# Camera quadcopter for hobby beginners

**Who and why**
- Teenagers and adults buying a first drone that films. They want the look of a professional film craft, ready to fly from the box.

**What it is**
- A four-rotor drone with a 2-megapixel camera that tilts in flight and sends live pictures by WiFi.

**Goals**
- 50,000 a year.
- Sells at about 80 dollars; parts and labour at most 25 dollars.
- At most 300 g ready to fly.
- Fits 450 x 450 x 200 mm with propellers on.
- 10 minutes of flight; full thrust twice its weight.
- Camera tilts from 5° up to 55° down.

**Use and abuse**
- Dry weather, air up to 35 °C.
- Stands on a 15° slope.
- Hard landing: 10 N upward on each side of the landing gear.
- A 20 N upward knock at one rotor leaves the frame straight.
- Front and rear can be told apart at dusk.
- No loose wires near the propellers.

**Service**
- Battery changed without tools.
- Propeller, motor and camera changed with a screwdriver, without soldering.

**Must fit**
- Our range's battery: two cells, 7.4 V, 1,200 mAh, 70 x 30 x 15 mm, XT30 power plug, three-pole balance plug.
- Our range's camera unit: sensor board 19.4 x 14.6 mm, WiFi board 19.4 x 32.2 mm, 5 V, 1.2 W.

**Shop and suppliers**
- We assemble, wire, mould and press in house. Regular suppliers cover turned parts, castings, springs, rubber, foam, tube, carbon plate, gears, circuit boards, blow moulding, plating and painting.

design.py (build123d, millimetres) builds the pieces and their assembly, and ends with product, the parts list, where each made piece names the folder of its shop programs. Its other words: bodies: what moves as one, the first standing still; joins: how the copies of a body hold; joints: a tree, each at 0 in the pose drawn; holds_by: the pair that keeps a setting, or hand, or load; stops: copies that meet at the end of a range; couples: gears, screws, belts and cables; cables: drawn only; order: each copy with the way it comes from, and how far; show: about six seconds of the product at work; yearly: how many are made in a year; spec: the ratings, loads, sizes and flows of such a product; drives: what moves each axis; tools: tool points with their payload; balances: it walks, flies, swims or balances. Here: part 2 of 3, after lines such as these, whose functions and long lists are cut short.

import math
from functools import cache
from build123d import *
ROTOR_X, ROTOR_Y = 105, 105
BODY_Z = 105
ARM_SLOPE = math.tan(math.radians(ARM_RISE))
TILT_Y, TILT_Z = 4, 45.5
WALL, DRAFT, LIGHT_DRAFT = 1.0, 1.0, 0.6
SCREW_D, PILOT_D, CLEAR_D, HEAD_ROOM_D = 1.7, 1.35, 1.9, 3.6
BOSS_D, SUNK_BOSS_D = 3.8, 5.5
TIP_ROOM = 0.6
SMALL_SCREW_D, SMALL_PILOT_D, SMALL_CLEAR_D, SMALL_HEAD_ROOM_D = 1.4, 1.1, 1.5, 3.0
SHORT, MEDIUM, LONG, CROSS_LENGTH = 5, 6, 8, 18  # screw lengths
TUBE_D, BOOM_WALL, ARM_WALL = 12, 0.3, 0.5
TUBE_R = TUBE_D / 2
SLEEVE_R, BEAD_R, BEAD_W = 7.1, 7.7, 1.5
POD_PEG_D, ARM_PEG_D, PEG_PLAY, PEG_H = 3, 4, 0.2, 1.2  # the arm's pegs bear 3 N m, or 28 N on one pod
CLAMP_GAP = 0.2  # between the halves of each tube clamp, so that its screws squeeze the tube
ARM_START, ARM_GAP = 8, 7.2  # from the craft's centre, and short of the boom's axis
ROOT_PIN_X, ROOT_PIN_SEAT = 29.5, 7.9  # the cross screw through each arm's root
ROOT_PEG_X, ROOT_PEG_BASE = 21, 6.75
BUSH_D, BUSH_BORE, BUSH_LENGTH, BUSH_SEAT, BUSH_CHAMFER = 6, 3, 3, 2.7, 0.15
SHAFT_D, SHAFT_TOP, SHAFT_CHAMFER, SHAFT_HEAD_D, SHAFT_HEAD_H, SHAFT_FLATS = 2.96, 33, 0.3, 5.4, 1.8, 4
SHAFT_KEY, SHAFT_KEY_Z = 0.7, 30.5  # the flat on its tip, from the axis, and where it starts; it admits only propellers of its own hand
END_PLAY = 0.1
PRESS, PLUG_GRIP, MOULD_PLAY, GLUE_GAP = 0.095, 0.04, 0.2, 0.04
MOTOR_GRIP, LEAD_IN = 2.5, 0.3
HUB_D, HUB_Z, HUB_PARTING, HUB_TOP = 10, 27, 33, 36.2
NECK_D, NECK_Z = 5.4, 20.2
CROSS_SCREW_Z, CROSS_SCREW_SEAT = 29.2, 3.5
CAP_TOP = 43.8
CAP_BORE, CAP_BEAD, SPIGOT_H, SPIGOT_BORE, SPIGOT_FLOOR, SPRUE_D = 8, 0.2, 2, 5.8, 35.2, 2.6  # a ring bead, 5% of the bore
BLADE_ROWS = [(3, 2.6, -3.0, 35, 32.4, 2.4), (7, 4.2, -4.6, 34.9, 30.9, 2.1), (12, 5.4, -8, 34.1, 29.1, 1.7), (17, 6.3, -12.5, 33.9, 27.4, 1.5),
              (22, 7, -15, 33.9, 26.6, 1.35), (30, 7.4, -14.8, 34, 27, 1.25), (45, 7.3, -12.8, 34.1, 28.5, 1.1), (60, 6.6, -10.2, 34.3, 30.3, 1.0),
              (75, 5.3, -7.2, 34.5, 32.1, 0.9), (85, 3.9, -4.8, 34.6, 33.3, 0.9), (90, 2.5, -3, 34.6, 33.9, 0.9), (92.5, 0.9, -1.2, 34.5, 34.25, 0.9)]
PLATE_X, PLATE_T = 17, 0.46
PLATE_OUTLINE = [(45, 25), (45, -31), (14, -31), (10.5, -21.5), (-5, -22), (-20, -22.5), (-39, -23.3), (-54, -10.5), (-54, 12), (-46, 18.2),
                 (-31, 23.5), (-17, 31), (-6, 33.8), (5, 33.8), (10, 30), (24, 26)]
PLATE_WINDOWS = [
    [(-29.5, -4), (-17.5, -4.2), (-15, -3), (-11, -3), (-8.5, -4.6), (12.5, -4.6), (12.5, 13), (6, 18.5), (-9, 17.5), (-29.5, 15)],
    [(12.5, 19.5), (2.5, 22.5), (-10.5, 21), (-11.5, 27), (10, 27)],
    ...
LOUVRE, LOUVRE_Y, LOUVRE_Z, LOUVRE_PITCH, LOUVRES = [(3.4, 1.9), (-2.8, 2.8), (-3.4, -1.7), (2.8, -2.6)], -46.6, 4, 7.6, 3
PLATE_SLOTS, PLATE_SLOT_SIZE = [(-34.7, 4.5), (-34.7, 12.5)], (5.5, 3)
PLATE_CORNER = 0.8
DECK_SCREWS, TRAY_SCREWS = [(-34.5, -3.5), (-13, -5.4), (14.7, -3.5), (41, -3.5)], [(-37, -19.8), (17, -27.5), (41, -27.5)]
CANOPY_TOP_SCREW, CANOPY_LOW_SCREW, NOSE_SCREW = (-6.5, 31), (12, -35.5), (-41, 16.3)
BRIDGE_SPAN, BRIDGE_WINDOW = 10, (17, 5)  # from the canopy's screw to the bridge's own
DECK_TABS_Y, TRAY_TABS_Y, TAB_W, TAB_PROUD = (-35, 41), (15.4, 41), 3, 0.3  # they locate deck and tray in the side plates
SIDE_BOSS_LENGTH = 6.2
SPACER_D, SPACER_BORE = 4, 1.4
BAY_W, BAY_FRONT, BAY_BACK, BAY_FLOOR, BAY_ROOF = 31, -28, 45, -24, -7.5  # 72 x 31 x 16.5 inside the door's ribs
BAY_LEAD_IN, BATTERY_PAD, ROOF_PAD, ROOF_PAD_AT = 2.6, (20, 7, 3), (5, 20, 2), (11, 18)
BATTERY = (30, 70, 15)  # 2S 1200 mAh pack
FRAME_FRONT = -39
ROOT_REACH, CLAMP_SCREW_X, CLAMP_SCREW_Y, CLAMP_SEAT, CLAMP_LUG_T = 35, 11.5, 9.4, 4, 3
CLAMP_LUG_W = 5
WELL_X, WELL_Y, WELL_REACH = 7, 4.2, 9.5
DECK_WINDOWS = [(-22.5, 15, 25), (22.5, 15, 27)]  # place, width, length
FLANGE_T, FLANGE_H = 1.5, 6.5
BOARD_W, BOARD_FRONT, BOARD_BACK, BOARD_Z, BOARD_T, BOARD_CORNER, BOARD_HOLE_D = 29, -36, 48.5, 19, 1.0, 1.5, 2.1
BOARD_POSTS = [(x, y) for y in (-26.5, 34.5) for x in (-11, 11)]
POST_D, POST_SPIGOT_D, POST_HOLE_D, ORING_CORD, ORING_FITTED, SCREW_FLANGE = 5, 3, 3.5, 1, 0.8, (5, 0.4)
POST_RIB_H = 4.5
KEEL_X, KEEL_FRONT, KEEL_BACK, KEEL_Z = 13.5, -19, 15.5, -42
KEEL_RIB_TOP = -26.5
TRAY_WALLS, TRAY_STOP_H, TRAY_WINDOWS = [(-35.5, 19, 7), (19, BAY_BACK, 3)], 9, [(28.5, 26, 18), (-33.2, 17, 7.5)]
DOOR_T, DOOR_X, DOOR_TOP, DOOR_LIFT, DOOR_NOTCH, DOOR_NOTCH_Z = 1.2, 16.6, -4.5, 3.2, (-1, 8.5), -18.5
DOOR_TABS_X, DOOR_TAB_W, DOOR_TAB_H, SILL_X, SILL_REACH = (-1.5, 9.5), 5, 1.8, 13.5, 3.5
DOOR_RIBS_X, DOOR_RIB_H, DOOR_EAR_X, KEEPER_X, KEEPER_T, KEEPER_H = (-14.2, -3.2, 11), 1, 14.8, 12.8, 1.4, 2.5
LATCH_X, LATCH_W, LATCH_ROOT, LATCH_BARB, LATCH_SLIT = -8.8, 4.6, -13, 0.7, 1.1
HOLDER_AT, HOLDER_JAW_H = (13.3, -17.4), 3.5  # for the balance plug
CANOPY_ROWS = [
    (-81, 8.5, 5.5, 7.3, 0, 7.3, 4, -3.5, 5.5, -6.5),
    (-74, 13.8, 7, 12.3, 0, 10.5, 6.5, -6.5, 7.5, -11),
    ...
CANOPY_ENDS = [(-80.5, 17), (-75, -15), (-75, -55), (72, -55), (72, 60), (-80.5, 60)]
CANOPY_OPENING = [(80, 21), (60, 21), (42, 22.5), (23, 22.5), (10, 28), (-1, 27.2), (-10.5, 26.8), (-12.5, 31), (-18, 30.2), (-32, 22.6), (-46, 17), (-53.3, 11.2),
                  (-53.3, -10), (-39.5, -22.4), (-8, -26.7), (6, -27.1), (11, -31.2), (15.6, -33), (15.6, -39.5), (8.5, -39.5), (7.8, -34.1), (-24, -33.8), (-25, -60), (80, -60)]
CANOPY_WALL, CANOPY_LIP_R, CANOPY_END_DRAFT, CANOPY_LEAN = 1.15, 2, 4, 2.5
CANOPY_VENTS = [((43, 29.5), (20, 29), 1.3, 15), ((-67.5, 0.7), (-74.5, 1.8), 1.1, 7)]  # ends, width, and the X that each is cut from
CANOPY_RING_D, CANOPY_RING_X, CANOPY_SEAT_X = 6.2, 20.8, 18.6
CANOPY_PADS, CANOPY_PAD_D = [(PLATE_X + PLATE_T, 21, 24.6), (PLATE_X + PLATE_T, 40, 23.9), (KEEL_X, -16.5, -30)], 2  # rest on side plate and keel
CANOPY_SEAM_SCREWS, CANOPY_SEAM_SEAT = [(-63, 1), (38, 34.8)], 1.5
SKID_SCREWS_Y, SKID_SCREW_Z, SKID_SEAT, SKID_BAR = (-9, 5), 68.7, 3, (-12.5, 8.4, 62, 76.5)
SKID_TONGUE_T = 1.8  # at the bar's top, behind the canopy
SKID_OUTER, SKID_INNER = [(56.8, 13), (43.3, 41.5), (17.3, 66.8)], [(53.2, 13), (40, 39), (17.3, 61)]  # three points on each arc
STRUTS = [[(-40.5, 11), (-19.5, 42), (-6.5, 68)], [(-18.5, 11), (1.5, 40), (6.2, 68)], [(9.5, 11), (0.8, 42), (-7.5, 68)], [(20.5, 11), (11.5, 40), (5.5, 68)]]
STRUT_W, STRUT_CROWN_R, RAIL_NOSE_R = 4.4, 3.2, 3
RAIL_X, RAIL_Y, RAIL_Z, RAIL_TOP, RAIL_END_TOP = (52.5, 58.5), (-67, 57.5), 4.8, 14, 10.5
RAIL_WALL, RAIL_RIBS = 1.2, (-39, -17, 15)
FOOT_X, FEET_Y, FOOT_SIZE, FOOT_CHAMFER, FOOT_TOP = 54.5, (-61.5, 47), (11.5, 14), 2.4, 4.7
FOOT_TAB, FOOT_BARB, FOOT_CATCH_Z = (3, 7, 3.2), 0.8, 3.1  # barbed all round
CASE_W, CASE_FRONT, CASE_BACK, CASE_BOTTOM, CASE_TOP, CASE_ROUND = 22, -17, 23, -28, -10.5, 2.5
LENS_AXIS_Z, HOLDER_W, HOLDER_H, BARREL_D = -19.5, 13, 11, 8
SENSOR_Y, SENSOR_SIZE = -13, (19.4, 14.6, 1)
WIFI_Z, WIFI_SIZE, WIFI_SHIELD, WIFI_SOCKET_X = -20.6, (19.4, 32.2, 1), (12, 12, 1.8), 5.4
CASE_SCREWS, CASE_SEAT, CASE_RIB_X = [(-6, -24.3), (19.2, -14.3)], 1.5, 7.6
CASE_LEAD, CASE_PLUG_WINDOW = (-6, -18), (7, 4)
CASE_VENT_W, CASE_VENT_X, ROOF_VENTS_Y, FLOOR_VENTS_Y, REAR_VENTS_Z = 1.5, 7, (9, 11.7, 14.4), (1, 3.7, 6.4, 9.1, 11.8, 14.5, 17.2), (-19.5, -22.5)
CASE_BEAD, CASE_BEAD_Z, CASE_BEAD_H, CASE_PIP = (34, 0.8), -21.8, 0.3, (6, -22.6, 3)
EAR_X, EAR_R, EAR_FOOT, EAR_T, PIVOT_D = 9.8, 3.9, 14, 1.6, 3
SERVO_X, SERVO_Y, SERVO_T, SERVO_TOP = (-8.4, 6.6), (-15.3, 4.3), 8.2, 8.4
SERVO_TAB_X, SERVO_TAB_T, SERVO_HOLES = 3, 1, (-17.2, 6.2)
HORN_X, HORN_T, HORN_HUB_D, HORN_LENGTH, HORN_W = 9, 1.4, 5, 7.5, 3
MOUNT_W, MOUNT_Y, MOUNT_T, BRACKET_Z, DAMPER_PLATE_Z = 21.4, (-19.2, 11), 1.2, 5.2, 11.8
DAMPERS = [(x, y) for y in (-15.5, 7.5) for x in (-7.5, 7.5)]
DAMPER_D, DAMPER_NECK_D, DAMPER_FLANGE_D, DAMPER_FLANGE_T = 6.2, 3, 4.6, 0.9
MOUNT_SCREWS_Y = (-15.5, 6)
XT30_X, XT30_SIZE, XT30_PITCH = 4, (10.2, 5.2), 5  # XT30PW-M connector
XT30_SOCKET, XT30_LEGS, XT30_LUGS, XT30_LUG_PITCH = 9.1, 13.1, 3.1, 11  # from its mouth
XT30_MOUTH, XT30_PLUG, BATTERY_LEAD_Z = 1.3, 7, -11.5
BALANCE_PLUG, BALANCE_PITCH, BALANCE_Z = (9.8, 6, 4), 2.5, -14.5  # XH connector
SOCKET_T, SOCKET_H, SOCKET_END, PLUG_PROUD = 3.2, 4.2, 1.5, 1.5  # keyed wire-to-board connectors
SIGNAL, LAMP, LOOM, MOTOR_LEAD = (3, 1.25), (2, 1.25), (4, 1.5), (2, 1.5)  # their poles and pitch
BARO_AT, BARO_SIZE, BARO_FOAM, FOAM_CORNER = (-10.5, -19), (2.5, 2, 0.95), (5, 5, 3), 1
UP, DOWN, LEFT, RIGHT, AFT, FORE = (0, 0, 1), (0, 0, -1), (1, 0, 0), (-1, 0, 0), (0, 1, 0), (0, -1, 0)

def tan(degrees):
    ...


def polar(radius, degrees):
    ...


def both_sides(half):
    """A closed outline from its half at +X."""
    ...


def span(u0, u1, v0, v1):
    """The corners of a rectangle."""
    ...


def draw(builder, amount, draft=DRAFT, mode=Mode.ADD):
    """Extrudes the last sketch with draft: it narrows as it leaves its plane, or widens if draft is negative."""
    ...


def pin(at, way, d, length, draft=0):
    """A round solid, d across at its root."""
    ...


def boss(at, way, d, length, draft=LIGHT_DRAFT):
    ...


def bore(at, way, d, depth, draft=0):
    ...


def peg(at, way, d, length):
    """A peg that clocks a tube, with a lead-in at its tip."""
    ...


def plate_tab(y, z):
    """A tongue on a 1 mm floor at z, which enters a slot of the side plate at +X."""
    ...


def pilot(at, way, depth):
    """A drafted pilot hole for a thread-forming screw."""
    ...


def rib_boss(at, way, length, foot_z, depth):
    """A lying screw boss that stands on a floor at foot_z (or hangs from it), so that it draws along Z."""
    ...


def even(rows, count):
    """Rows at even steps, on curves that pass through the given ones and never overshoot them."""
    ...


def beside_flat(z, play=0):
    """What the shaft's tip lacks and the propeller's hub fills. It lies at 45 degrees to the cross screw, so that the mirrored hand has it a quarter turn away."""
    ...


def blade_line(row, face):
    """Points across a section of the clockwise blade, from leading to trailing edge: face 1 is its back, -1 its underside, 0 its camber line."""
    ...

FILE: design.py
BLADE_SECTIONS = even(BLADE_ROWS, 26)


@cache
def shaft_socket():
    """A drafted bore, with four straight ribs that centre the propeller on its shaft."""
    depth = SHAFT_TOP + 0.5 - NECK_Z
    with BuildPart() as socket:
        boss((0, 0, NECK_Z), UP, BUSH_BORE + 0.4, depth)
        with BuildSketch(Plane.XY.offset(NECK_Z + 0.5)):
            with PolarLocations(BUSH_BORE / 2 + 0.6, 4, 45):
                Circle(0.6)
        extrude(amount=depth, mode=Mode.SUBTRACT)
        add(beside_flat(SHAFT_KEY_Z + 0.5, MOULD_PLAY / 2), mode=Mode.SUBTRACT)
    return socket.part


def bead_line(grow=0):
    """The cap's bore from its rim upward: a bead that snaps into the neck of the hub's spigot."""
    bore_r, bead_r = CAP_BORE / 2 + grow, CAP_BORE / 2 - CAP_BEAD + grow
    return [(bead_r, LEAD_IN), (bead_r, 0.9), (bore_r, 0.9 + CAP_BEAD), (bore_r, SPIGOT_H - 0.5)]


@cache
def make_propeller_clockwise():
    sections = []
    for row in BLADE_SECTIONS:
        back, under = blade_line(row, 1), blade_line(row, -1)
        sections.append(Face(Wire([Edge.make_spline(back), Edge.make_line(back[-1], under[-1]), Edge.make_spline(under[::-1]), Edge.make_line(under[0], back[0])])))
    with BuildPart() as prop:
        blade = loft(sections)
        add(blade.rotate(Axis.Z, 180))
        with BuildSketch(Plane.XZ):
            Polygon((0, NECK_Z), (NECK_D / 2 - 0.1, NECK_Z), (NECK_D / 2, HUB_Z), (HUB_D / 2 - 0.1, HUB_Z), (HUB_D / 2, HUB_PARTING),
                    (HUB_D / 2 - 0.05, HUB_TOP), (0, HUB_TOP))
        revolve(axis=Axis.Z)
        with BuildSketch(Plane.XZ * Pos(0, HUB_TOP)):
            neck = bead_line(PLUG_GRIP / 2)
            Polygon((0, 0), (neck[0][0], 0), *neck[1:], (neck[0][0] - 0.15, SPIGOT_H), (0, SPIGOT_H))
        revolve(axis=Axis.Z)
        bore((0, 0, SPIGOT_FLOOR), UP, SPIGOT_BORE - 0.1, CAP_TOP - HUB_TOP, -DRAFT)
        boss((0, 0, SPIGOT_FLOOR), UP, SPRUE_D, HUB_TOP + SPIGOT_H - SPIGOT_FLOOR, 2 * DRAFT)
        add(shaft_socket(), mode=Mode.SUBTRACT)
        bore((0, 0, CROSS_SCREW_Z), AFT, SMALL_PILOT_D, HUB_D)
        bore((0, 0, CROSS_SCREW_Z), FORE, SMALL_CLEAR_D, HUB_D)
        bore((0, -CROSS_SCREW_SEAT, CROSS_SCREW_Z), FORE, SMALL_HEAD_ROOM_D, HUB_D)
    return prop.part


def make_propeller_anticlockwise():
    with BuildPart() as prop:
        add(make_propeller_clockwise())
        mirror(about=Plane.YZ, mode=Mode.REPLACE)
    return prop.part


@cache
def cap_room():
    crown, bore_r = CAP_TOP - HUB_TOP - 1.1, CAP_BORE / 2
    with BuildPart() as room:
        with BuildSketch(Plane.XZ):
            with BuildLine():
                Polyline((0, crown), (0, 0), (bore_r + 0.1, 0), *bead_line(), (bore_r, SPIGOT_H))
                Bezier((bore_r, SPIGOT_H), (bore_r - 0.2, 0.65 * crown), (0.65 * bore_r, crown), (0, crown))
            make_face()
        revolve(axis=Axis.Z)
    return room.part


def make_propeller_cap():
    height = CAP_TOP - HUB_TOP
    with BuildPart() as cap:
        with BuildSketch(Plane.XZ):
            with BuildLine():
                Bezier((HUB_D / 2 - 0.05, 0), (HUB_D / 2 - 0.15, 0.55 * height), (0.36 * HUB_D, height), (0, height))
                Polyline((0, height), (0, 0), (HUB_D / 2 - 0.05, 0))
            make_face()
        revolve(axis=Axis.Z)
        add(cap_room(), mode=Mode.SUBTRACT)
    return cap.part


# ======================================================================== fuselage

BRIDGE_SCREW = (CANOPY_TOP_SCREW[0] + BRIDGE_SPAN, CANOPY_TOP_SCREW[1])
BRIDGE_TAB = (CANOPY_TOP_SCREW[0] + BRIDGE_SPAN / 2, CANOPY_TOP_SCREW[1])
PLATE_SCREWS = [*DECK_SCREWS, *TRAY_SCREWS, NOSE_SCREW, BRIDGE_SCREW]
PLATE_TABS = [*((y, BAY_ROOF + WALL / 2) for y in DECK_TABS_Y), *((y, BAY_FLOOR - WALL / 2) for y in TRAY_TABS_Y), BRIDGE_TAB]
TAB_SLOT = (TAB_W + MOULD_PLAY, WALL + MOULD_PLAY)


def make_side_plate():
    """Drawn flat: its X runs aft and its Y up."""
    with BuildPart() as plate:
        with BuildSketch() as blank:
            Polygon(*PLATE_OUTLINE)
            for window in PLATE_WINDOWS:
                Polygon(*window, mode=Mode.SUBTRACT)
            with Locations((LOUVRE_Y, LOUVRE_Z)):
                with GridLocations(0, LOUVRE_PITCH, 1, LOUVRES):
                    Polygon(*LOUVRE, mode=Mode.SUBTRACT)
            fillet(blank.vertices(), PLATE_CORNER)
            with Locations(*PLATE_SLOTS):
                SlotOverall(*PLATE_SLOT_SIZE, rotation=90, mode=Mode.SUBTRACT)
            with Locations(*PLATE_SCREWS, CANOPY_TOP_SCREW):
                Circle(CLEAR_D / 2, mode=Mode.SUBTRACT)
            with Locations(*PLATE_TABS):
                RectangleRounded(*TAB_SLOT, MOULD_PLAY, mode=Mode.SUBTRACT)
        extrude(amount=PLATE_T)
    return plate.part


def make_plate_spacer():
    with BuildPart() as spacer:
        with BuildSketch():
            Circle(SPACER_D / 2)
            Circle(SPACER_BORE / 2, mode=Mode.SUBTRACT)
        extrude(amount=PLATE_X, both=True)
    return spacer.part


def make_canopy_bridge():
    """Ties the side plates' tops, and takes the canopy's upper screws. It has a tab and a screw of its own in each plate."""
    with BuildPart() as bridge:
        with BuildSketch(Plane.XY.offset(-WALL / 2)):
            Rectangle(2 * PLATE_X, BRIDGE_SPAN)
            RectangleRounded(*BRIDGE_WINDOW, 1.5, mode=Mode.SUBTRACT)
        extrude(amount=WALL)
        plate_tab(0, -WALL / 2)
        for y in (-BRIDGE_SPAN / 2, BRIDGE_SPAN / 2):
            boss((PLATE_X, y, 0), RIGHT, BOSS_D, SIDE_BOSS_LENGTH, 0)
            boss((0, y, 0), LEFT, 2 * WALL, PLATE_X, 0)
            bore((PLATE_X, y, 0), RIGHT, PILOT_D, PLATE_PILOT)
        split(bisect_by=Plane.YZ)
        mirror(about=Plane.YZ)
    return bridge.part


ARM_WAY = Vector(1, 0, ARM_SLOPE).normalized()
ARM_PLANE = Plane((0, 0, 0), x_dir=ARM_WAY, z_dir=(-ARM_SLOPE, 0, 1))
CLAMP_SCREWS = [(x * CLAMP_SCREW_X, y * CLAMP_SCREW_Y) for x in (-1, 1) for y in (-1, 1)]
PLATE_PILOT = SHORT - PLATE_T + TIP_ROOM
ROOT_PIN = Vector(ROOT_PIN_X, 0, ROOT_PIN_X * ARM_SLOPE - ROOT_PIN_SEAT)
POST_TOP = BOARD_Z - ORING_FITTED
SPIGOT_TOP = BOARD_Z + BOARD_T + ORING_FITTED
POST_CORE = SPIGOT_TOP - MEDIUM - TIP_ROOM - WALL - BAY_ROOF
ROOT_PEG, ROOT_PEG_LENGTH = ARM_WAY * (ROOT_PEG_X / ARM_WAY.X), ROOT_PEG_BASE - TUBE_R + PEG_H
DOOR_BACK = BAY_BACK + DOOR_T


@cache
def wire_well():
    """The opening between the arms' ends."""
    with BuildPart() as well:
        with BuildSketch(Plane.XY.offset(BAY_ROOF)):
            Rectangle(2 * WELL_REACH, 2 * WELL_Y)
        draw(well, -2 * BAY_ROOF, -DRAFT)
    return well.part


def make_centre_deck():
    """The battery bay's roof, with the lower saddles of both arms, the posts of the flight board and two keepers for the door."""
    top = BAY_ROOF + WALL
    with BuildPart() as deck:
        # the saddle of one arm, on a hump that is hollow from below
        with BuildSketch(Plane.YZ):
            Polygon(*both_sides([(SLEEVE_R + 0.45, BAY_ROOF), (SLEEVE_R + 0.2, -BAY_ROOF)]))
        extrude(amount=PLATE_X)
        with BuildSketch(Plane.XY.offset(BAY_ROOF)):
            Polygon(*span(0, PLATE_X, FRAME_FRONT + 1.5, BAY_BACK))
        extrude(amount=WALL)
        chamfer(deck.edges().filter_by(Axis.X).group_by(Axis.Y)[-1].sort_by(Axis.Z)[0], WALL / 2)
        with BuildSketch(Plane.YZ.offset(WELL_X)):
            Polygon(*both_sides([(SLEEVE_R - 0.55, BAY_ROOF), (SLEEVE_R - 0.7, BAY_ROOF + 4.5)]))
        extrude(amount=PLATE_X, mode=Mode.SUBTRACT)
        boss(ARM_WAY * 3, ARM_WAY, 2 * SLEEVE_R, ROOT_REACH - 3, 0)
        boss(ROOT_PIN, UP, BOSS_D, 3, -DRAFT)
        # a flange leads the arm's load to the two nearest screws of the side plate
        with BuildSketch(Plane.XY.offset(top)):
            Polygon(*span(PLATE_X - 0.05 - FLANGE_T, PLATE_X - 0.05, DECK_SCREWS[1][0], DECK_SCREWS[2][0]))
        draw(deck, FLANGE_H, LIGHT_DRAFT)
        split(bisect_by=ARM_PLANE, keep=Keep.BOTTOM)
        bore(ARM_WAY * ARM_START, ARM_WAY, TUBE_D, ROOT_REACH)
        bore(ROOT_PIN, UP, CLEAR_D, TUBE_R)
        peg(ROOT_PEG - (0, 0, ROOT_PEG_BASE), UP, ARM_PEG_D, ROOT_PEG_LENGTH)
        add(wire_well(), mode=Mode.SUBTRACT)
        # a rib ties each board post to the screw bosses before and behind it, against the push and pull of the power plug
        with BuildSketch(Plane.XY.offset(top)):
            post_x = BOARD_POSTS[-1][0]
            for (front, _), (back, _) in (DECK_SCREWS[:2], DECK_SCREWS[2:]):
                Polygon(*span(post_x - WALL / 2, post_x + WALL / 2, front, back))
        draw(deck, POST_RIB_H, LIGHT_DRAFT)
        roots = deck.edges().filter_by(Axis.Y).filter_by_position(Axis.X, post_x - WALL, post_x + WALL).filter_by_position(Axis.Z, top - 0.1, top + 0.1)
        fillet(roots, WALL / 2)
        for y, z in DECK_SCREWS:
            rib_boss((PLATE_X, y, z), RIGHT, SIDE_BOSS_LENGTH, top, PLATE_PILOT)
        for end in (-1, 1):
            boss((CLAMP_SCREW_X, end * CLAMP_SCREW_Y, CLAMP_SEAT - CLAMP_GAP), DOWN, BOSS_D + 0.4, CLAMP_SEAT - CLAMP_GAP - top, -LIGHT_DRAFT)
            pilot((CLAMP_SCREW_X, end * CLAMP_SCREW_Y, CLAMP_SEAT), DOWN, LONG)
        for y in DECK_TABS_Y:
            plate_tab(y, BAY_ROOF)
        with BuildSketch(Plane.XY.offset(BAY_ROOF)):
            stem, face = DOOR_EAR_X + MOULD_PLAY, DOOR_BACK + MOULD_PLAY
            Polygon((stem, DECK_SCREWS[-1][0]), (PLATE_X, DECK_SCREWS[-1][0]), (PLATE_X, face + KEEPER_T), (KEEPER_X, face + KEEPER_T), (KEEPER_X, face), (stem, face))
        extrude(amount=KEEPER_H)
        mirror(about=Plane.YZ)
        with BuildSketch(Plane.XY.offset(BAY_ROOF)):
            for y, width, length in DECK_WINDOWS:
                with Locations((0, y)):
                    RectangleRounded(width, length, 2)
        extrude(amount=WALL, mode=Mode.SUBTRACT)
        for x, y in BOARD_POSTS:
            # the board floats between two O-rings on a spigot, whose end stops the screw
            boss((x, y, POST_TOP), DOWN, POST_D, POST_TOP - top, -LIGHT_DRAFT)
            peg((x, y, POST_TOP), UP, POST_SPIGOT_D, SPIGOT_TOP - POST_TOP)
            bore((x, y, BAY_ROOF), UP, POST_D - 2 * WALL + 0.6, POST_CORE, LIGHT_DRAFT)
            pilot((x, y, SPIGOT_TOP), DOWN, MEDIUM + TIP_ROOM)
    return deck.part


def make_arm_clamp():
    """The upper saddles of both arms, each with a peg and a boss for its cross screw; the looms rise through its window."""
    with BuildPart() as clamp:
        boss(ARM_WAY * -3, ARM_WAY, 2 * SLEEVE_R, ROOT_REACH + 3, 0)
        split(bisect_by=ARM_PLANE.offset(CLAMP_GAP), keep=Keep.TOP)
        split(bisect_by=Plane.YZ, keep=Keep.TOP)
        with BuildSketch(Plane.XY.offset(CLAMP_SEAT)):
            with Locations((CLAMP_SCREW_X, 0)):
                SlotCenterToCenter(2 * CLAMP_SCREW_Y, CLAMP_LUG_W, rotation=90)
        extrude(amount=CLAMP_LUG_T)
        pin_top = ROOT_PIN + (0, 0, CROSS_LENGTH)
        boss(pin_top, DOWN, BOSS_D, TUBE_R, -DRAFT)
        bore(pin_top, DOWN, PILOT_D, TUBE_R)
        bore(ARM_WAY * -3, ARM_WAY, TUBE_D, 2 * ROOT_REACH)
        peg(ROOT_PEG + (0, 0, ROOT_PEG_BASE), DOWN, ARM_PEG_D, ROOT_PEG_LENGTH)
        for end in (-1, 1):
            bore((CLAMP_SCREW_X, end * CLAMP_SCREW_Y, CLAMP_SEAT), UP, CLEAR_D, CLAMP_LUG_T)
        with BuildSketch():
            Polygon(*span(-1, WELL_X, -WELL_Y, WELL_Y))
        draw(clamp, TUBE_D, -DRAFT, Mode.SUBTRACT)
        mirror(about=Plane.YZ)
    return clamp.part


SKID_SCREWS = [(y, SKID_SCREW_Z - BODY_Z) for y in SKID_SCREWS_Y]
SKID_PILOT = LONG - SKID_SEAT + TIP_ROOM
CANOPY_PILOT = MEDIUM - (CANOPY_SEAT_X - PLATE_X) + TIP_ROOM


def make_belly_tray():
    """The battery bay's floor, with a keel that carries skids and camera mount."""
    under, keel_floor = BAY_FLOOR - WALL, KEEL_Z + WALL
    with BuildPart() as tray:
        with BuildSketch(Plane.XY.offset(under)):
            Polygon((0, FRAME_FRONT), (PLATE_X - 2.5, FRAME_FRONT), (PLATE_X, FRAME_FRONT + 4), (PLATE_X, BAY_BACK),
                    (SILL_X, BAY_BACK + SILL_REACH), (0, BAY_BACK + SILL_REACH))
        extrude(amount=WALL)
        for y in TRAY_TABS_Y:
            plate_tab(y, under)
        for front, back, height in TRAY_WALLS:
            with BuildSketch(Plane.XY.offset(BAY_FLOOR)):
                inner, outer = BAY_W / 2, BAY_W / 2 + 1.1
                # at the bay's mouth the wall flares out to the side plate
                mouth = [(outer, back - 2 * BAY_LEAD_IN), (PLATE_X, back - BAY_LEAD_IN), (PLATE_X, back), (PLATE_X - 0.5, back), (inner, back - BAY_LEAD_IN)]
                Polygon((inner, front), (outer, front), *(mouth if back == BAY_BACK else [(outer, back + WALL), (inner, back + WALL)]))
            draw(tray, height, LIGHT_DRAFT)
        with BuildSketch(Plane.YZ):
            Polygon((BAY_FRONT, BAY_FLOOR), (BAY_FRONT - 0.1, BAY_FLOOR + TRAY_STOP_H), (BAY_FRONT - 1, BAY_FLOOR + TRAY_STOP_H), (BAY_FRONT - 1.1, BAY_FLOOR))
            Polygon((KEEL_FRONT - 0.2, under), (KEEL_BACK + 0.2, under), (KEEL_BACK, KEEL_Z), (KEEL_FRONT, KEEL_Z))
        extrude(amount=KEEL_X)
        with BuildSketch(Plane.XY.offset(keel_floor)):
            Polygon(*span(-1, KEEL_X - WALL - 0.15, KEEL_FRONT + WALL, KEEL_BACK - WALL))
        draw(tray, BAY_FLOOR - keel_floor, -LIGHT_DRAFT, Mode.SUBTRACT)
        for y, z in SKID_SCREWS:
            # a rib across the keel carries the skids' leverage
            with BuildSketch(Plane.YZ):
                with Locations((y, 0)):
                    Polygon(*both_sides([(0.65, keel_floor), (0.5, KEEL_RIB_TOP)]))
            extrude(amount=KEEL_X - WALL / 2)
            rib_boss((KEEL_X, y, z), RIGHT, SKID_PILOT + WALL, keel_floor, SKID_PILOT)
        y, z = CANOPY_LOW_SCREW
        rib_boss((KEEL_X, y, z), RIGHT, CANOPY_PILOT + WALL - (PLATE_X - KEEL_X), keel_floor, WALL)
        boss((PLATE_X, y, z), RIGHT, BOSS_D, PLATE_X - KEEL_X, -DRAFT)
        bore((PLATE_X, y, z), RIGHT, PILOT_D, CANOPY_PILOT)
        for y, z in TRAY_SCREWS:
            rib_boss((PLATE_X, y, z), RIGHT, SIDE_BOSS_LENGTH, BAY_FLOOR if z > BAY_FLOOR else under, PLATE_PILOT)
        mirror(about=Plane.YZ)
        with BuildSketch(Plane.XY.offset(under)):
            for y, width, length in TRAY_WINDOWS:
                with Locations((0, y)):
                    RectangleRounded(width, length, 2)
            # slots for the door's tabs, and a deeper one in which its latch can give
            for x, width, give in (*((x, DOOR_TAB_W, 0) for x in DOOR_TABS_X), (LATCH_X, LATCH_W, LATCH_BARB + LEAD_IN)):
                Polygon(*span(x - width / 2 - MOULD_PLAY, x + width / 2 + MOULD_PLAY, BAY_BACK - MOULD_PLAY / 2 - give, DOOR_BACK + MOULD_PLAY / 2))
        extrude(amount=WALL, mode=Mode.SUBTRACT)
        for y in MOUNT_SCREWS_Y:
            bore((0, TILT_Y + y, KEEL_Z), UP, CLEAR_D, WALL)
    return tray.part


def make_battery_door():
    """It slides down behind the deck's keepers and into the tray's sill, where its latch snaps home; a thumb presses the latch and lifts it out."""
    foot, latch_tip, catch = BAY_FLOOR + MOULD_PLAY, BAY_FLOOR + MOULD_PLAY - DOOR_LIFT, BAY_FLOOR - WALL - MOULD_PLAY / 2
    shoulder, ear, neck_x = BAY_ROOF - DOOR_LIFT - MOULD_PLAY, BAY_ROOF + KEEPER_H - DOOR_LIFT + MOULD_PLAY, KEEPER_X - MOULD_PLAY
    with BuildPart() as door:
        with BuildSketch(Plane.XZ.offset(-BAY_BACK)) as outline:
            Polygon(*both_sides([(DOOR_X, foot), (DOOR_X, shoulder), (neck_x, shoulder), (neck_x, ear), (DOOR_EAR_X, ear), (DOOR_EAR_X, DOOR_TOP)]))
            Polygon(*span(*DOOR_NOTCH, DOOR_NOTCH_Z, 0), mode=Mode.SUBTRACT)
            fillet(outline.vertices(), 0.5)
            with Locations(*((x, BAY_FLOOR) for x in DOOR_TABS_X)):
                Polygon(*both_sides([(DOOR_TAB_W / 2, 1), (DOOR_TAB_W / 2, 0.5 - DOOR_TAB_H), (DOOR_TAB_W / 2 - 0.5, -DOOR_TAB_H)]))
            with Locations(*((LATCH_X + side * (LATCH_W + LATCH_SLIT) / 2, LATCH_ROOT - DOOR_X / 2) for side in (-1, 1))):
                SlotOverall(DOOR_X, LATCH_SLIT, rotation=90, mode=Mode.SUBTRACT)
        extrude(amount=-DOOR_T)
        # the latch's end: a thumb ridge above the sill, and a ramped barb under it
        with BuildSketch(Plane.YZ.offset(LATCH_X)):
            Polygon((BAY_BACK, latch_tip), (DOOR_BACK - LEAD_IN, latch_tip), (DOOR_BACK + LATCH_BARB, catch - LEAD_IN), (DOOR_BACK + LATCH_BARB, catch), (DOOR_BACK, catch),
                    (DOOR_BACK, foot + 1), (DOOR_BACK + 1, foot + 1.2), (DOOR_BACK + 1, foot + 2), (DOOR_BACK, foot + 3), (BAY_BACK, foot + 3))
        extrude(amount=LATCH_W / 2, both=True)
        # ribs that bear on the pack, and leave the latch room to give
        with BuildSketch(Plane.XZ.offset(-BAY_BACK)):
            for x in DOOR_RIBS_X:
                Polygon(*span(x - WALL / 2, x + WALL / 2, foot + 0.5, shoulder - 0.5))
        extrude(amount=DOOR_RIB_H)
        # four springy jaws with a lead-in hold the balance plug
        for turn, half_gap, width in ((0, BALANCE_PLUG[2] / 2, 5), (90, BALANCE_PLUG[0] / 2, 2.5), (180, BALANCE_PLUG[2] / 2, 5), (270, BALANCE_PLUG[0] / 2, 2.5)):
            with BuildSketch(Plane(Pos(HOLDER_AT[0], DOOR_BACK, HOLDER_AT[1]) * Rot(0, turn, 0))):
                grip = half_gap - PRESS / 2
                Polygon((grip, 0), (grip + DOOR_T + 0.05, 0), (grip + DOOR_T, HOLDER_JAW_H), (grip + 0.4, HOLDER_JAW_H), (grip, HOLDER_JAW_H - 0.6))
            extrude(amount=width / 2, both=True)
    return door.part


def make_battery_pad():
    """On the bay's front stop; it presses the pack against the door."""
    with BuildPart() as pad:
        with BuildSketch():
            RectangleRounded(*BATTERY_PAD[:2], FOAM_CORNER)
        extrude(amount=BATTERY_PAD[2])
    return pad.part


def make_roof_pad():
    """Under the deck; it holds the pack down, and gives as the pack swells."""
    with BuildPart() as pad:
        with BuildSketch():
            RectangleRounded(*ROOF_PAD[:2], FOAM_CORNER)
        extrude(amount=ROOF_PAD[2])
    return pad.part


def canopy_points(row):
    """The control points (x, z) of half a canopy section, from the top round to the chin."""
    _, top, crest_x, crest_z, full, side_x, side_top, side_bottom, chin_x, chin_z = row
    crest, shoulder, hip, chin = Vector(crest_x, crest_z), Vector(side_x, side_top), Vector(side_x, side_bottom), Vector(chin_x, chin_z + chin_x * tan(CANOPY_LEAN))
    flank = shoulder - crest
    out = Vector(-flank.Y, flank.X).normalized() * full
    drop = Vector(0, min(2.5, (side_top - side_bottom) / 6))
    return [Vector(0, top), Vector(0.55 * crest_x, top - 0.55 * crest_x * tan(CANOPY_LEAN)), crest, crest + flank * 0.33 + out, crest + flank * 0.67 + out,
            shoulder, shoulder - drop, (2 * shoulder + hip) / 3, (shoulder + 2 * hip) / 3, hip + drop, hip, (hip + chin) / 2, chin, (chin + Vector(0, chin_z)) / 2, Vector(0, chin_z)]


@cache
def canopy_body(wall=0):
    """The outside of the half at +X, or with a wall its inside, which runs on past the seam."""
    rows = even(CANOPY_ROWS, 44)
    grid = [canopy_points(row) for row in rows]
    sections = []
    for i, (row, points) in enumerate(zip(rows, grid)):
        before, after = max(i - 1, 0), min(i + 1, len(rows) - 1)
        legs = [(b - a).normalized() for a, b in zip(points, points[1:])]
        moved = []
        for k, point in enumerate(points):
            one, two = legs[max(k - 1, 0)], legs[min(k, len(legs) - 1)]
            along = (one + two).normalized()
            inward = Vector(along.Y, -along.X)
            rate = (grid[after][k] - grid[before][k]).dot(inward) / (rows[after][0] - rows[before][0])
            moved.append(point + inward * (wall * math.hypot(1, rate) / along.dot(one)))
        seam = -1.5 if wall else -0.5
        spots = [Vector(seam if k in (0, len(moved) - 1) else p.X, row[0], p.Y) for k, p in enumerate(moved)]
        knots = [0, 0, *range(len(spots) - 1), len(spots) - 2, len(spots) - 2]
        sections.append(Face(Wire([Edge.make_bspline(spots, knots, 2), Edge.make_line(spots[-1], spots[0])])))
    with BuildPart() as ends:
        with BuildSketch(Plane.YZ.offset(-wall)):
            Polygon(*CANOPY_ENDS)
            if wall:
                offset(amount=-wall, kind=Kind.INTERSECTION)
        draw(ends, 2 * PLATE_X, CANOPY_END_DRAFT)
    with BuildPart() as body:
        loft(sections)
        add(ends.part, mode=Mode.INTERSECT)
    return body.part


CANOPY_MOUNTS = [(CANOPY_TOP_SCREW, PLATE_X + PLATE_T), (CANOPY_LOW_SCREW, PLATE_X)]


@cache
def canopy_room(threaded):
    """The inside of a half, less its bosses."""
    with BuildPart() as room:
        add(canopy_body(CANOPY_WALL))
        for (y, z), x in CANOPY_MOUNTS:
            bore((x, y, z), LEFT, SUNK_BOSS_D, PLATE_X, -DRAFT)
        for at in CANOPY_PADS:
            bore(at, LEFT, CANOPY_PAD_D, PLATE_X, -DRAFT)
        for y, z in CANOPY_SEAM_SCREWS:
            bore((0, y, z), LEFT, BOSS_D if threaded else SUNK_BOSS_D, 2 * PLATE_X, -LIGHT_DRAFT)
            boss((0, y, z), LEFT, PILOT_D if threaded else CLEAR_D, LONG if threaded else CANOPY_SEAM_SEAT, 0)
    return room.part


@cache
def canopy_outside():
    """The outside of a half, with the ring round its upper screw."""
    with BuildPart() as outside:
        add(canopy_body())
        boss((CANOPY_SEAT_X, *CANOPY_TOP_SCREW), LEFT, CANOPY_RING_D, CANOPY_RING_X - CANOPY_SEAT_X, 3)
    return outside.part

@cache
def canopy_cuts(threaded):
    """The side opening, the vents, and the screws' recesses."""
    with BuildPart() as cuts:
        with BuildSketch(Plane.YZ.offset(PLATE_X + 6)) as opening:
            Polygon(*CANOPY_OPENING)
            fillet(opening.vertices(), CANOPY_LIP_R)
        draw(cuts, -PLATE_X - 6.5)
        for start, end, width, x in CANOPY_VENTS:
            with BuildSketch(Plane.YZ.offset(x)):
                with BuildLine():
                    slit = Line(start, end)
                SlotArc(slit, width)
            draw(cuts, 8, -DRAFT)
        for (y, z), x in CANOPY_MOUNTS:
            boss((x, y, z), LEFT, CLEAR_D, PLATE_X, 0)
            boss((CANOPY_SEAT_X, y, z), LEFT, HEAD_ROOM_D, PLATE_X, -DRAFT)
        for y, z in [] if threaded else CANOPY_SEAM_SCREWS:
            boss((CANOPY_SEAM_SEAT, y, z), LEFT, HEAD_ROOM_D, PLATE_X + 4, -LIGHT_DRAFT)
    return cuts.part


def canopy_half(threaded):
    with BuildPart() as half:
        add(canopy_outside())
        add(canopy_room(threaded), mode=Mode.SUBTRACT)
        add(canopy_cuts(threaded), mode=Mode.SUBTRACT)
        if threaded:
            mirror(about=Plane.YZ, mode=Mode.REPLACE)
    return half.part


def make_canopy_left():
    return canopy_half(False)


def make_canopy_right():
    return canopy_half(True)


# ======================================================================== skids

SKID_HEEL = BODY_Z + KEEL_Z - 0.3


def barb(width):
    """One side of a foot's tab, from its neck down to its tip."""
    neck = width / 2
    return [(neck, FOOT_CATCH_Z), (neck + FOOT_BARB, FOOT_CATCH_Z), (neck + FOOT_BARB, FOOT_CATCH_Z - 0.5), (neck - 0.1, RAIL_Z - FOOT_TAB[2])]


@cache
def skid_bow():
    """The left skid as seen from the front: foot tab, rail, arch and top bar."""
    top = SKID_BAR[3] + 1
    with BuildPart() as bow:
        with BuildSketch(Plane.XZ):
            with BuildLine():
                ThreePointArc(*SKID_OUTER)
                Polyline(SKID_OUTER[2], (SKID_OUTER[2][0], SKID_SCREW_Z + 1), (KEEL_X + SKID_TONGUE_T, top), (KEEL_X, top), (KEEL_X, SKID_HEEL), SKID_INNER[2])
                ThreePointArc(*SKID_INNER)
                tab = [(RAIL_X[0] + FOOT_TAB[0] / 2 - u, z) for u, z in both_sides([*barb(FOOT_TAB[0]), (FOOT_TAB[0] / 2 - 0.1, 0)])]
                Polyline(SKID_INNER[0], (RAIL_X[0], SKID_INNER[0][1] - 0.3), *tab, (RAIL_X[0] + FOOT_TAB[0], RAIL_Z - 0.2),
                         (RAIL_X[1] - 0.6, RAIL_Z), (RAIL_X[1], RAIL_Z + 0.6), (RAIL_X[1], SKID_OUTER[0][1] - 1.2), SKID_OUTER[0])
            make_face()
        extrude(amount=ROTOR_Y, both=True)
    return bow.part


def rail_roof(y):
    front, back = RAIL_Y
    arch = RAIL_TOP - (RAIL_TOP - RAIL_END_TOP) * ((2 * y - front - back) / (back - front - 4)) ** 2
    return min(arch, SKID_INNER[0][1] - 0.5) - RAIL_WALL


RAIL_STOPS = [FEET_Y[0] + FOOT_TAB[1] / 2 + 1.5, *RAIL_RIBS, FEET_Y[1] - FOOT_TAB[1] / 2 - 1.5]


@cache
def rail_pockets():
    """Over the feet the rail is cored from its inner side."""
    with BuildPart() as pockets:
        with BuildSketch(Plane.YZ.offset(RAIL_X[0])):
            for y0, y1 in ((RAIL_Y[0] + RAIL_WALL + 0.6, RAIL_STOPS[0] - RAIL_WALL / 2), (RAIL_STOPS[-1] + RAIL_WALL / 2, RAIL_Y[1] - RAIL_WALL - 0.6)):
                Polygon((y0, RAIL_Z + RAIL_WALL), (y1, RAIL_Z + RAIL_WALL), (y1, rail_roof(y1)), (y0, rail_roof(y0)))
        draw(pockets, RAIL_X[1] - RAIL_X[0] - RAIL_WALL - 0.2)
    return pockets.part


@cache
def rail_channels():
    """Between the feet it is cored from below, between ribs, so that both its flanks take a knock from the side."""
    with BuildPart() as roof:
        with BuildSketch(Plane.YZ):
            Polygon((RAIL_Y[1], 0), (RAIL_Y[0], 0), *((y, rail_roof(y)) for y in (RAIL_Y[0], *RAIL_STOPS, RAIL_Y[1])))
        extrude(amount=ROTOR_X, both=True)
    with BuildPart() as channels:
        with BuildSketch(Plane.XY.offset(RAIL_Z - 1)):
            for y0, y1 in zip(RAIL_STOPS, RAIL_STOPS[1:]):
                Polygon(*span(RAIL_X[0] + RAIL_WALL, RAIL_X[1] - RAIL_WALL, y0 + RAIL_WALL / 2, y1 - RAIL_WALL / 2))
        draw(channels, RAIL_TOP, LIGHT_DRAFT)
        add(roof.part, mode=Mode.INTERSECT)
    return channels.part


def strut_crown(strut):
    """The room of a strut under its rounded outer face."""
    bow, line = Edge.make_three_point_arc(*((x, 0, z) for x, z in SKID_OUTER)), Edge.make_three_point_arc(*strut)
    hub, middle, sections = bow.arc_center, line.arc_center, []
    foot, top = (math.degrees(math.atan2(z - hub.Z, x - hub.X)) for x, z in SKID_OUTER[::2])
    for k in range(9):
        out = Vector(1, 0, 0).rotate(Axis.Y, 2 - foot - k * (top - foot + 4) / 8)
        at = hub + out * (bow.radius + 0.15)
        y = middle.X + math.copysign(math.sqrt(line.radius ** 2 - (at.Z - middle.Y) ** 2), strut[1][0] - middle.X)
        u, v = polar(STRUT_CROWN_R, 30)
        rim = [(u, v - STRUT_CROWN_R), (2 * STRUT_W, -1.5 * STRUT_W), (2 * STRUT_W, -3 * STRUT_W)]
        outline = Wire([Edge.make_three_point_arc((-u, rim[0][1]), (0, 0), rim[0]), *Wire.make_polygon(both_sides(rim), close=False).edges()])
        sections.append(Plane(at + (0, y, 0), x_dir=AFT, z_dir=Vector(AFT).cross(out)) * outline)
    return Solid.make_loft(sections)


@cache
def skid_strut(k):
    with BuildPart() as strut:
        with BuildSketch(Plane.YZ.offset(RAIL_X[1])):
            with BuildLine():
                edges = [ThreePointArc(*((y + edge * STRUT_W / 2, z) for y, z in STRUTS[k])) for edge in (-1, 1)]
                Line(edges[0] @ 0, edges[1] @ 0)
                Line(edges[0] @ 1, edges[1] @ 1)
            make_face()
        draw(strut, KEEL_X - RAIL_X[1], -LIGHT_DRAFT)
        add(strut_crown(STRUTS[k]), mode=Mode.INTERSECT)
        add(skid_bow(), mode=Mode.INTERSECT)
    return strut.part


@cache
def skid(side):
    """Standing on z = 0: a cored rail under two crossing arches."""
    front, back = RAIL_Y
    with BuildPart() as leg:
        with BuildSketch(Plane.YZ.offset(RAIL_X[1])):
            with BuildLine():
                ThreePointArc((front + 2, RAIL_END_TOP), ((front + back) / 2, RAIL_TOP), (back - 2, RAIL_END_TOP))
                RadiusArc((back - 2, RAIL_END_TOP), (back, RAIL_END_TOP - 2.5), RAIL_NOSE_R)
                Polyline((back, RAIL_END_TOP - 2.5), (back, RAIL_Z), (front, RAIL_Z), (front, RAIL_END_TOP - 2.5))
                RadiusArc((front, RAIL_END_TOP - 2.5), (front + 2, RAIL_END_TOP), RAIL_NOSE_R)
            make_face()
            with Locations(*((y, 0) for y in FEET_Y)):
                Polygon(*both_sides([(FOOT_TAB[1] / 2, RAIL_Z), *barb(FOOT_TAB[1])]))
            Polygon(*span(*SKID_BAR))
        draw(leg, KEEL_X - RAIL_X[1], -LIGHT_DRAFT)
        add(skid_bow(), mode=Mode.INTERSECT)
        for k in range(len(STRUTS)):
            add(skid_strut(k))
        add([rail_pockets(), rail_channels()], mode=Mode.SUBTRACT)
        for y in SKID_SCREWS_Y:
            bore((KEEL_X, y, SKID_SCREW_Z), LEFT, CLEAR_D, SKID_SEAT)
            bore((KEEL_X + SKID_SEAT, y, SKID_SCREW_Z), LEFT, HEAD_ROOM_D, LONG, -DRAFT)
        if side < 0:
            mirror(about=Plane.YZ, mode=Mode.REPLACE)
    return leg.part


def make_skid_left():
    return skid(1)


def make_skid_right():
    return skid(-1)


def make_foot():
    """Its slot snaps over the barbs of the tab under the rail."""
    slot_at, ledge = (RAIL_X[0] + FOOT_TAB[0] / 2 - FOOT_X, 0), FOOT_CATCH_Z + 0.1
    with BuildPart() as foot:
        with BuildSketch(Plane.XY.offset(FOOT_TOP)) as outline:
            Rectangle(*FOOT_SIZE)
            chamfer(outline.vertices(), FOOT_CHAMFER)
        draw(foot, -FOOT_TOP, 3)
        fillet(foot.edges().group_by(Axis.Z)[0], 0.8)
        with BuildSketch(Plane.XY.offset(ledge)):
            with Locations(slot_at):
                Rectangle(FOOT_TAB[0] - PRESS, FOOT_TAB[1] + MOULD_PLAY / 2)
        extrude(amount=FOOT_TOP, mode=Mode.SUBTRACT)
        with BuildSketch(Plane.XY.offset(ledge)):
            with Locations(slot_at):
                Rectangle(*(size + 2 * (FOOT_BARB + MOULD_PLAY) for size in FOOT_TAB[:2]))
        draw(foot, -ledge, -3, Mode.SUBTRACT)
    return foot.part


# ======================================================================== camera and mount

MOUNT_TOP = BODY_Z + KEEL_Z - TILT_Z
SERVO_PILOT = SHORT - SERVO_TAB_T + TIP_ROOM
PIVOT_WALL = (0.2 - EAR_X, SERVO_X[0] - 0.1)


def mount_plate():
    with BuildSketch() as plate:
        with Locations((0, sum(MOUNT_Y) / 2)):
            RectangleRounded(MOUNT_W, MOUNT_Y[1] - MOUNT_Y[0], 3)
        with Locations(*DAMPERS):
            Circle(DAMPER_NECK_D / 2, mode=Mode.SUBTRACT)
    return plate.sketch


def make_damper_plate():
    with BuildPart() as plate:
        with BuildSketch(Plane.XY.offset(DAMPER_PLATE_Z)):
            add(mount_plate())
        extrude(amount=MOUNT_T)
        with BuildSketch(Plane.XY.offset(DAMPER_PLATE_Z + MOUNT_T)):
            Polygon(*span(-0.55, 0.55, *MOUNT_SCREWS_Y))
        draw(plate, MOUNT_TOP - DAMPER_PLATE_Z - MOUNT_T - 1, LIGHT_DRAFT)
        for y in MOUNT_SCREWS_Y:
            boss((0, y, MOUNT_TOP), DOWN, BOSS_D + 0.4, MOUNT_TOP - DAMPER_PLATE_Z - MOUNT_T, -DRAFT)
            bore((0, y, MOUNT_TOP), DOWN, PILOT_D, MOUNT_TOP - DAMPER_PLATE_Z - WALL)
    return plate.part


def make_servo_bracket():
    """Hangs on the dampers; two posts take the servo's tabs, and a cheek the camera's pivot."""
    with BuildPart() as bracket:
        with BuildSketch(Plane.XY.offset(BRACKET_Z)):
            add(mount_plate())
        extrude(amount=MOUNT_T)
        for y in SERVO_HOLES:
            with BuildSketch(Plane.YZ.offset(SERVO_TAB_X)):
                with Locations((y, 0)):
                    Circle(1.7)
                    Polygon(*both_sides([(1.7, 0), (1.8, BRACKET_Z)]))
            extrude(amount=-SERVO_PILOT - WALL)
            bore((SERVO_TAB_X, y, 0), RIGHT, PILOT_D, SERVO_PILOT)
        with BuildSketch(Plane.YZ.offset(PIVOT_WALL[0])):
            Circle(PIVOT_D)
            Polygon(*both_sides([(PIVOT_D, 0), (PIVOT_D + 0.8, BRACKET_Z)]))
            Circle(PIVOT_D / 2, mode=Mode.SUBTRACT)
        extrude(amount=PIVOT_WALL[1] - PIVOT_WALL[0])
    return bracket.part


def make_damper():
    """A rubber damping ball: a hollow barrel with a neck and a flange at each end."""
    gap = (DAMPER_PLATE_Z - BRACKET_Z - MOUNT_T) / 2
    with BuildPart() as damper:
        with BuildSketch(Plane.XZ):
            with BuildLine():
                ThreePointArc((DAMPER_FLANGE_D / 2, -gap), (DAMPER_D / 2, 0), (DAMPER_FLANGE_D / 2, gap))
                end = [(DAMPER_FLANGE_D / 2, gap), (DAMPER_NECK_D / 2, gap), (DAMPER_NECK_D / 2, gap + MOUNT_T), (DAMPER_FLANGE_D / 2, gap + MOUNT_T),
                       (DAMPER_NECK_D / 2, gap + MOUNT_T + DAMPER_FLANGE_T), (0.7, gap + MOUNT_T + DAMPER_FLANGE_T)]
                Polyline(*end, *((r, -z) for r, z in reversed(end)))
            make_face()
        revolve(axis=Axis.Z)
    return damper.part


def make_servo_case():
    with BuildPart() as servo:
        with BuildSketch(Plane.YZ.offset(SERVO_X[0])):
            with Locations((sum(SERVO_Y) / 2, 0)):
                RectangleRounded(SERVO_Y[1] - SERVO_Y[0], SERVO_T, 0.6)
        extrude(amount=SERVO_X[1] - SERVO_X[0])
        with BuildSketch(Plane.YZ.offset(SERVO_TAB_X)):
            with Locations((sum(SERVO_HOLES) / 2, 0)):
                SlotCenterToCenter(SERVO_HOLES[1] - SERVO_HOLES[0], 4)
            with Locations(*((y, 0) for y in SERVO_HOLES)):
                Circle(CLEAR_D / 2, mode=Mode.SUBTRACT)
        extrude(amount=SERVO_TAB_T)
        boss((SERVO_X[1], 0, 0), LEFT, SERVO_T - 0.4, SERVO_TOP - SERVO_X[1], 0)
        boss((SERVO_X[1], -SERVO_T / 2, 0), LEFT, SERVO_T / 2, SERVO_TOP - SERVO_X[1], 0)
        bore((SERVO_TOP, 0, 0), RIGHT, 3.9, MEDIUM)
    return servo.part


def horn_face(grow=0):
    with BuildSketch() as face:
        Circle(HORN_HUB_D / 2 + grow)
        with Locations((0, -HORN_LENGTH / 2)):
            SlotCenterToCenter(HORN_LENGTH, HORN_W + 2 * grow, rotation=90)
    return face.sketch


def make_servo_output():
    """The output shaft with its horn."""
    with BuildPart() as output:
        with BuildSketch(Plane.YZ.offset(HORN_X)):
            add(horn_face())
        extrude(amount=HORN_T)
        boss((HORN_X, 0, 0), RIGHT, 3.8, HORN_X - SERVO_TOP + MEDIUM - END_PLAY, 0)
        bore((HORN_X + HORN_T, 0, 0), RIGHT, SMALL_PILOT_D, SHORT)
    return output.part


@cache
def case_body(wall=0):
    """The outside of the camera's half at +X, or with a wall its inside."""
    with BuildPart() as body:
        with BuildSketch(Plane.YZ):
            with Locations(((CASE_FRONT + CASE_BACK) / 2, (CASE_BOTTOM + CASE_TOP) / 2)):
                RectangleRounded(CASE_BACK - CASE_FRONT - 2 * wall, CASE_TOP - CASE_BOTTOM - 2 * wall, CASE_ROUND - wall)
        draw(body, CASE_W / 2 - wall)
        fillet(body.edges().group_by(Axis.X)[-1], 1.6 - wall)
    return body.part


def ear_face():
    with BuildSketch() as face:
        Circle(EAR_R)
        Polygon(*both_sides([polar(EAR_R, 17), (EAR_FOOT / 2 + 0.6, CASE_TOP - 2)]))
    return face.sketch


@cache
def case_vents():
    """Slots from the seam: air comes in through the roof, passes both faces of the WiFi board, and leaves by floor and rear."""
    with BuildPart() as vents:
        with BuildSketch(Plane.YZ):
            with Locations(*((y, CASE_TOP - WALL / 2) for y in ROOF_VENTS_Y), *((y, CASE_BOTTOM + WALL / 2) for y in FLOOR_VENTS_Y)):
                Rectangle(CASE_VENT_W, 2 * WALL)
            with Locations(*((CASE_BACK - WALL / 2, z) for z in REAR_VENTS_Z)):
                Rectangle(2 * WALL, CASE_VENT_W)
        draw(vents, CASE_VENT_X)
    return vents.part


def camera_half(left):
    """Built at +X. The left half takes the servo's horn, the lead's plug and the screw heads; the right half has the pivot and the threads."""
    inside = CASE_W / 2 - WALL / 2
    with BuildPart() as half:
        add(case_body())
        with BuildSketch(Plane.YZ.offset(EAR_X)):
            add(ear_face())
        extrude(amount=EAR_T)
        # a pad under the ear, drafted toward the seam
        with BuildSketch(Plane.YZ.offset(EAR_X)):
            Polygon(*span(-EAR_FOOT / 2, EAR_FOOT / 2, CASE_TOP - WALL - 1, CASE_TOP + 0.3))
        draw(half, -EAR_X)
        # a bead and a round pip on the flank
        with BuildSketch(Plane.YZ.offset(CASE_W / 2)):
            with Locations(((CASE_FRONT + CASE_BACK) / 2, CASE_BEAD_Z)):
                SlotOverall(*CASE_BEAD)
            with Locations(CASE_PIP[:2]):
                Circle(CASE_PIP[2] / 2)
        extrude(amount=CASE_BEAD_H)
        add([case_body(WALL), case_vents()], mode=Mode.SUBTRACT)
        # ribs that hold the two boards
        with BuildSketch(Plane.YZ.offset(inside)):
            for y in (SENSOR_Y - WALL - MOULD_PLAY / 2, SENSOR_Y + SENSOR_SIZE[2] + MOULD_PLAY / 2):
                Polygon(*span(y, y + WALL, CASE_BOTTOM + WALL / 2, CASE_TOP - WALL / 2))
            for z in (WIFI_Z - WALL - MOULD_PLAY / 2, WIFI_Z + WIFI_SIZE[2] + MOULD_PLAY / 2):
                Polygon(*span(0, CASE_BACK - MEDIUM - 1, z, z + WALL))
        add(extrude(amount=CASE_RIB_X - inside, mode=Mode.PRIVATE) & case_body(WALL / 2))
        for (y, z), toward_wall in zip(CASE_SCREWS, (DOWN, AFT)):
            add(pin((0, y, z), LEFT, SUNK_BOSS_D if left else BOSS_D, inside, -LIGHT_DRAFT) & case_body(WALL / 2))
            if not left:
                add(pin(Vector(0, y, z) + Vector(toward_wall) * 2.4, LEFT, 2, inside, -LIGHT_DRAFT) & case_body(WALL / 2))
            bore((0, y, z), LEFT, CLEAR_D if left else PILOT_D, LONG)
            if left:
                bore((CASE_SEAT, y, z), LEFT, HEAD_ROOM_D, CASE_W, -LIGHT_DRAFT)
        with BuildSketch(Plane.XZ.offset(-CASE_FRONT)):
            with Locations((0, LENS_AXIS_Z)):
                RectangleRounded(HOLDER_W + 0.2, HOLDER_H + 0.2, 2.6)
        extrude(amount=-WALL - 0.4, mode=Mode.SUBTRACT)
        if left:
            with BuildSketch(Plane.YZ.offset(EAR_X)):
                add(horn_face(MOULD_PLAY / 2))
            extrude(amount=HORN_X + HORN_T - EAR_X, mode=Mode.SUBTRACT)
            bore((EAR_X, 0, 0), LEFT, SMALL_CLEAR_D + 0.1, EAR_T)
            with BuildSketch(Plane.YZ.offset(CASE_W / 2)):
                with Locations(CASE_LEAD):
                    RectangleRounded(*CASE_PLUG_WINDOW, 0.8)
            extrude(amount=-WALL, mode=Mode.SUBTRACT)
        else:
            boss((EAR_X, 0, 0), RIGHT, PIVOT_D - 0.2, EAR_X + PIVOT_WALL[1], 0)
            chamfer(half.edges(Select.LAST).filter_by(GeomType.CIRCLE).sort_by(Axis.X)[0], LEAD_IN)
            mirror(about=Plane.YZ, mode=Mode.REPLACE)
    return half.part


def make_camera_left():
    return camera_half(True)


def make_camera_right():
    return camera_half(False)


def make_camera_module():
    """Sensor board, lens holder and barrel; it looks along +Z from the board's face."""
    holder = SENSOR_Y - CASE_FRONT + 1
    with BuildPart() as module:
        with BuildSketch():
            with Locations((0, (CASE_BOTTOM + CASE_TOP) / 2 - LENS_AXIS_Z)):
                RectangleRounded(*SENSOR_SIZE[:2], 1)
        extrude(amount=-SENSOR_SIZE[2])
        with BuildSketch():
            RectangleRounded(HOLDER_W, HOLDER_H, 2.5)
        extrude(amount=holder)
        fillet(module.edges().group_by(Axis.Z)[-1], 0.6)
        boss((0, 0, holder), UP, BARREL_D, 1.2, 10)
        bore((0, 0, holder + 1.2), DOWN, BARREL_D - 3 + GLUE_GAP, 1.5)
    return module.part


def make_camera_lens():
    with BuildPart() as lens:
        with BuildSketch():
            with BuildLine():
                Polyline((BARREL_D / 2 - 1.5, -0.6), (BARREL_D / 2 - 1.5, 0), (0, 0), (0, -1.2))
                TangentArc((0, -1.2), (BARREL_D / 2 - 1.5, -0.6), tangent=(1, 0))
            make_face()
        revolve(axis=Axis.Y)
    return lens.part


WIFI_FRONT = SENSOR_Y + SENSOR_SIZE[2] + WALL + 0.3
WIFI_SOCKET = Plane((WIFI_SOCKET_X, *CASE_LEAD), x_dir=FORE, z_dir=RIGHT).location


def make_wifi_board():
    """The camera unit's video transmitter: board with printed aerial, shield and lead socket."""
    top = WIFI_Z + WIFI_SIZE[2]
    with BuildPart() as board:
        with BuildSketch(Plane.XY.offset(WIFI_Z)):
            with Locations((0, WIFI_FRONT + WIFI_SIZE[1] / 2)):
                RectangleRounded(*WIFI_SIZE[:2], 1)
        extrude(amount=WIFI_SIZE[2])
        with BuildSketch(Plane.XY.offset(top)):
            with Locations((0, WIFI_FRONT + WIFI_SIZE[1] / 2 + 2)):
                Rectangle(*WIFI_SHIELD[:2])
        extrude(amount=WIFI_SHIELD[2])
        add(WIFI_SOCKET * make_socket(SIGNAL))
    return board.part


# ======================================================================== flight board, battery, small parts

def make_flight_board():
    with BuildPart() as board:
        with BuildSketch():
            with Locations((0, (BOARD_FRONT + BOARD_BACK) / 2)):
                RectangleRounded(BOARD_W, BOARD_BACK - BOARD_FRONT, BOARD_CORNER)
            with Locations(*BOARD_POSTS):
                Circle(POST_HOLE_D / 2, mode=Mode.SUBTRACT)
        extrude(amount=BOARD_T)
    return board.part


def make_barometer():
    with BuildPart() as barometer:
        Box(*BARO_SIZE, align=(Align.CENTER, Align.CENTER, Align.MIN))
    return barometer.part


def make_barometer_foam():
    """Open-cell foam, glued to the board at its rim only, so that the sensor under it can breathe."""
    with BuildPart() as foam:
        with BuildSketch():
            RectangleRounded(*BARO_FOAM[:2], FOAM_CORNER)
        extrude(amount=BARO_FOAM[2])
    return foam.part


def make_battery():
    with BuildPart() as pack:
        Box(*BATTERY, align=(Align.CENTER, Align.MIN, Align.MIN))
        fillet(pack.edges() - pack.edges().group_by(Axis.Y)[-1], 2)
    return pack.part


def xt30_face(grow=0):
    """The keyed outline of an XT30 connector: one end square, the other chamfered."""
    with BuildSketch() as face:
        Rectangle(XT30_SIZE[0] + 2 * grow, XT30_SIZE[1] + 2 * grow)
        chamfer(face.vertices().group_by(Axis.X)[-1], 1.4 + grow / 2)
    return face.sketch


def make_power_socket():
    """Its mouth is at y = 0, and opens toward +Y; two legs and two fixing lugs reach down to the board."""
    with BuildPart() as socket:
        with BuildSketch(Plane.XZ):
            add(xt30_face())
        extrude(amount=XT30_SOCKET)
        with BuildSketch(Plane.XZ):
            add(xt30_face(-0.6))
        extrude(amount=5.5, mode=Mode.SUBTRACT)
        with BuildSketch(Plane.XY.offset(-XT30_SIZE[1] / 2)):
            with Locations((0, -XT30_LUGS)), GridLocations(XT30_LUG_PITCH + 0.4, 0, 2, 1):
                Rectangle(2, 2.4)
        extrude(amount=2)
        for x in (-XT30_PITCH / 2, XT30_PITCH / 2):
            boss((x, -XT30_SOCKET, 0), FORE, 1.5, XT30_LEGS - XT30_SOCKET, 0)
            boss((x, -XT30_LEGS, 0.9), DOWN, 1.8, XT30_SIZE[1] / 2 + 0.6, 0)
    return socket.part


def make_power_plug():
    with BuildPart() as plug:
        with BuildSketch(Plane.XZ):
            add(xt30_face())
        extrude(amount=-XT30_PLUG)
        with BuildSketch(Plane.XZ):
            add(xt30_face(PLUG_GRIP / 2 - 0.6))
        extrude(amount=5.4)
    return plug.part


def make_balance_plug():
    with BuildPart() as plug:
        Box(*BALANCE_PLUG, align=(Align.CENTER, Align.MIN, Align.CENTER))
    return plug.part


def poles(kind):
    """Where a connector's contacts lie along its X."""
    count, pitch = kind
    return [(k - (count - 1) / 2) * pitch for k in range(count)]


def plug_face(kind, grow=0):
    """The outline of a plug, with its keying rib."""
    with BuildSketch() as face:
        Rectangle(2 * (poles(kind)[-1] + SOCKET_END) - 1 + 2 * grow, SOCKET_T - 1.2 + 2 * grow)
        with Locations((0, SOCKET_T / 2 - 0.6)):
            Rectangle(kind[1] + 2 * grow, 0.5 + 2 * grow)
    return face.sketch
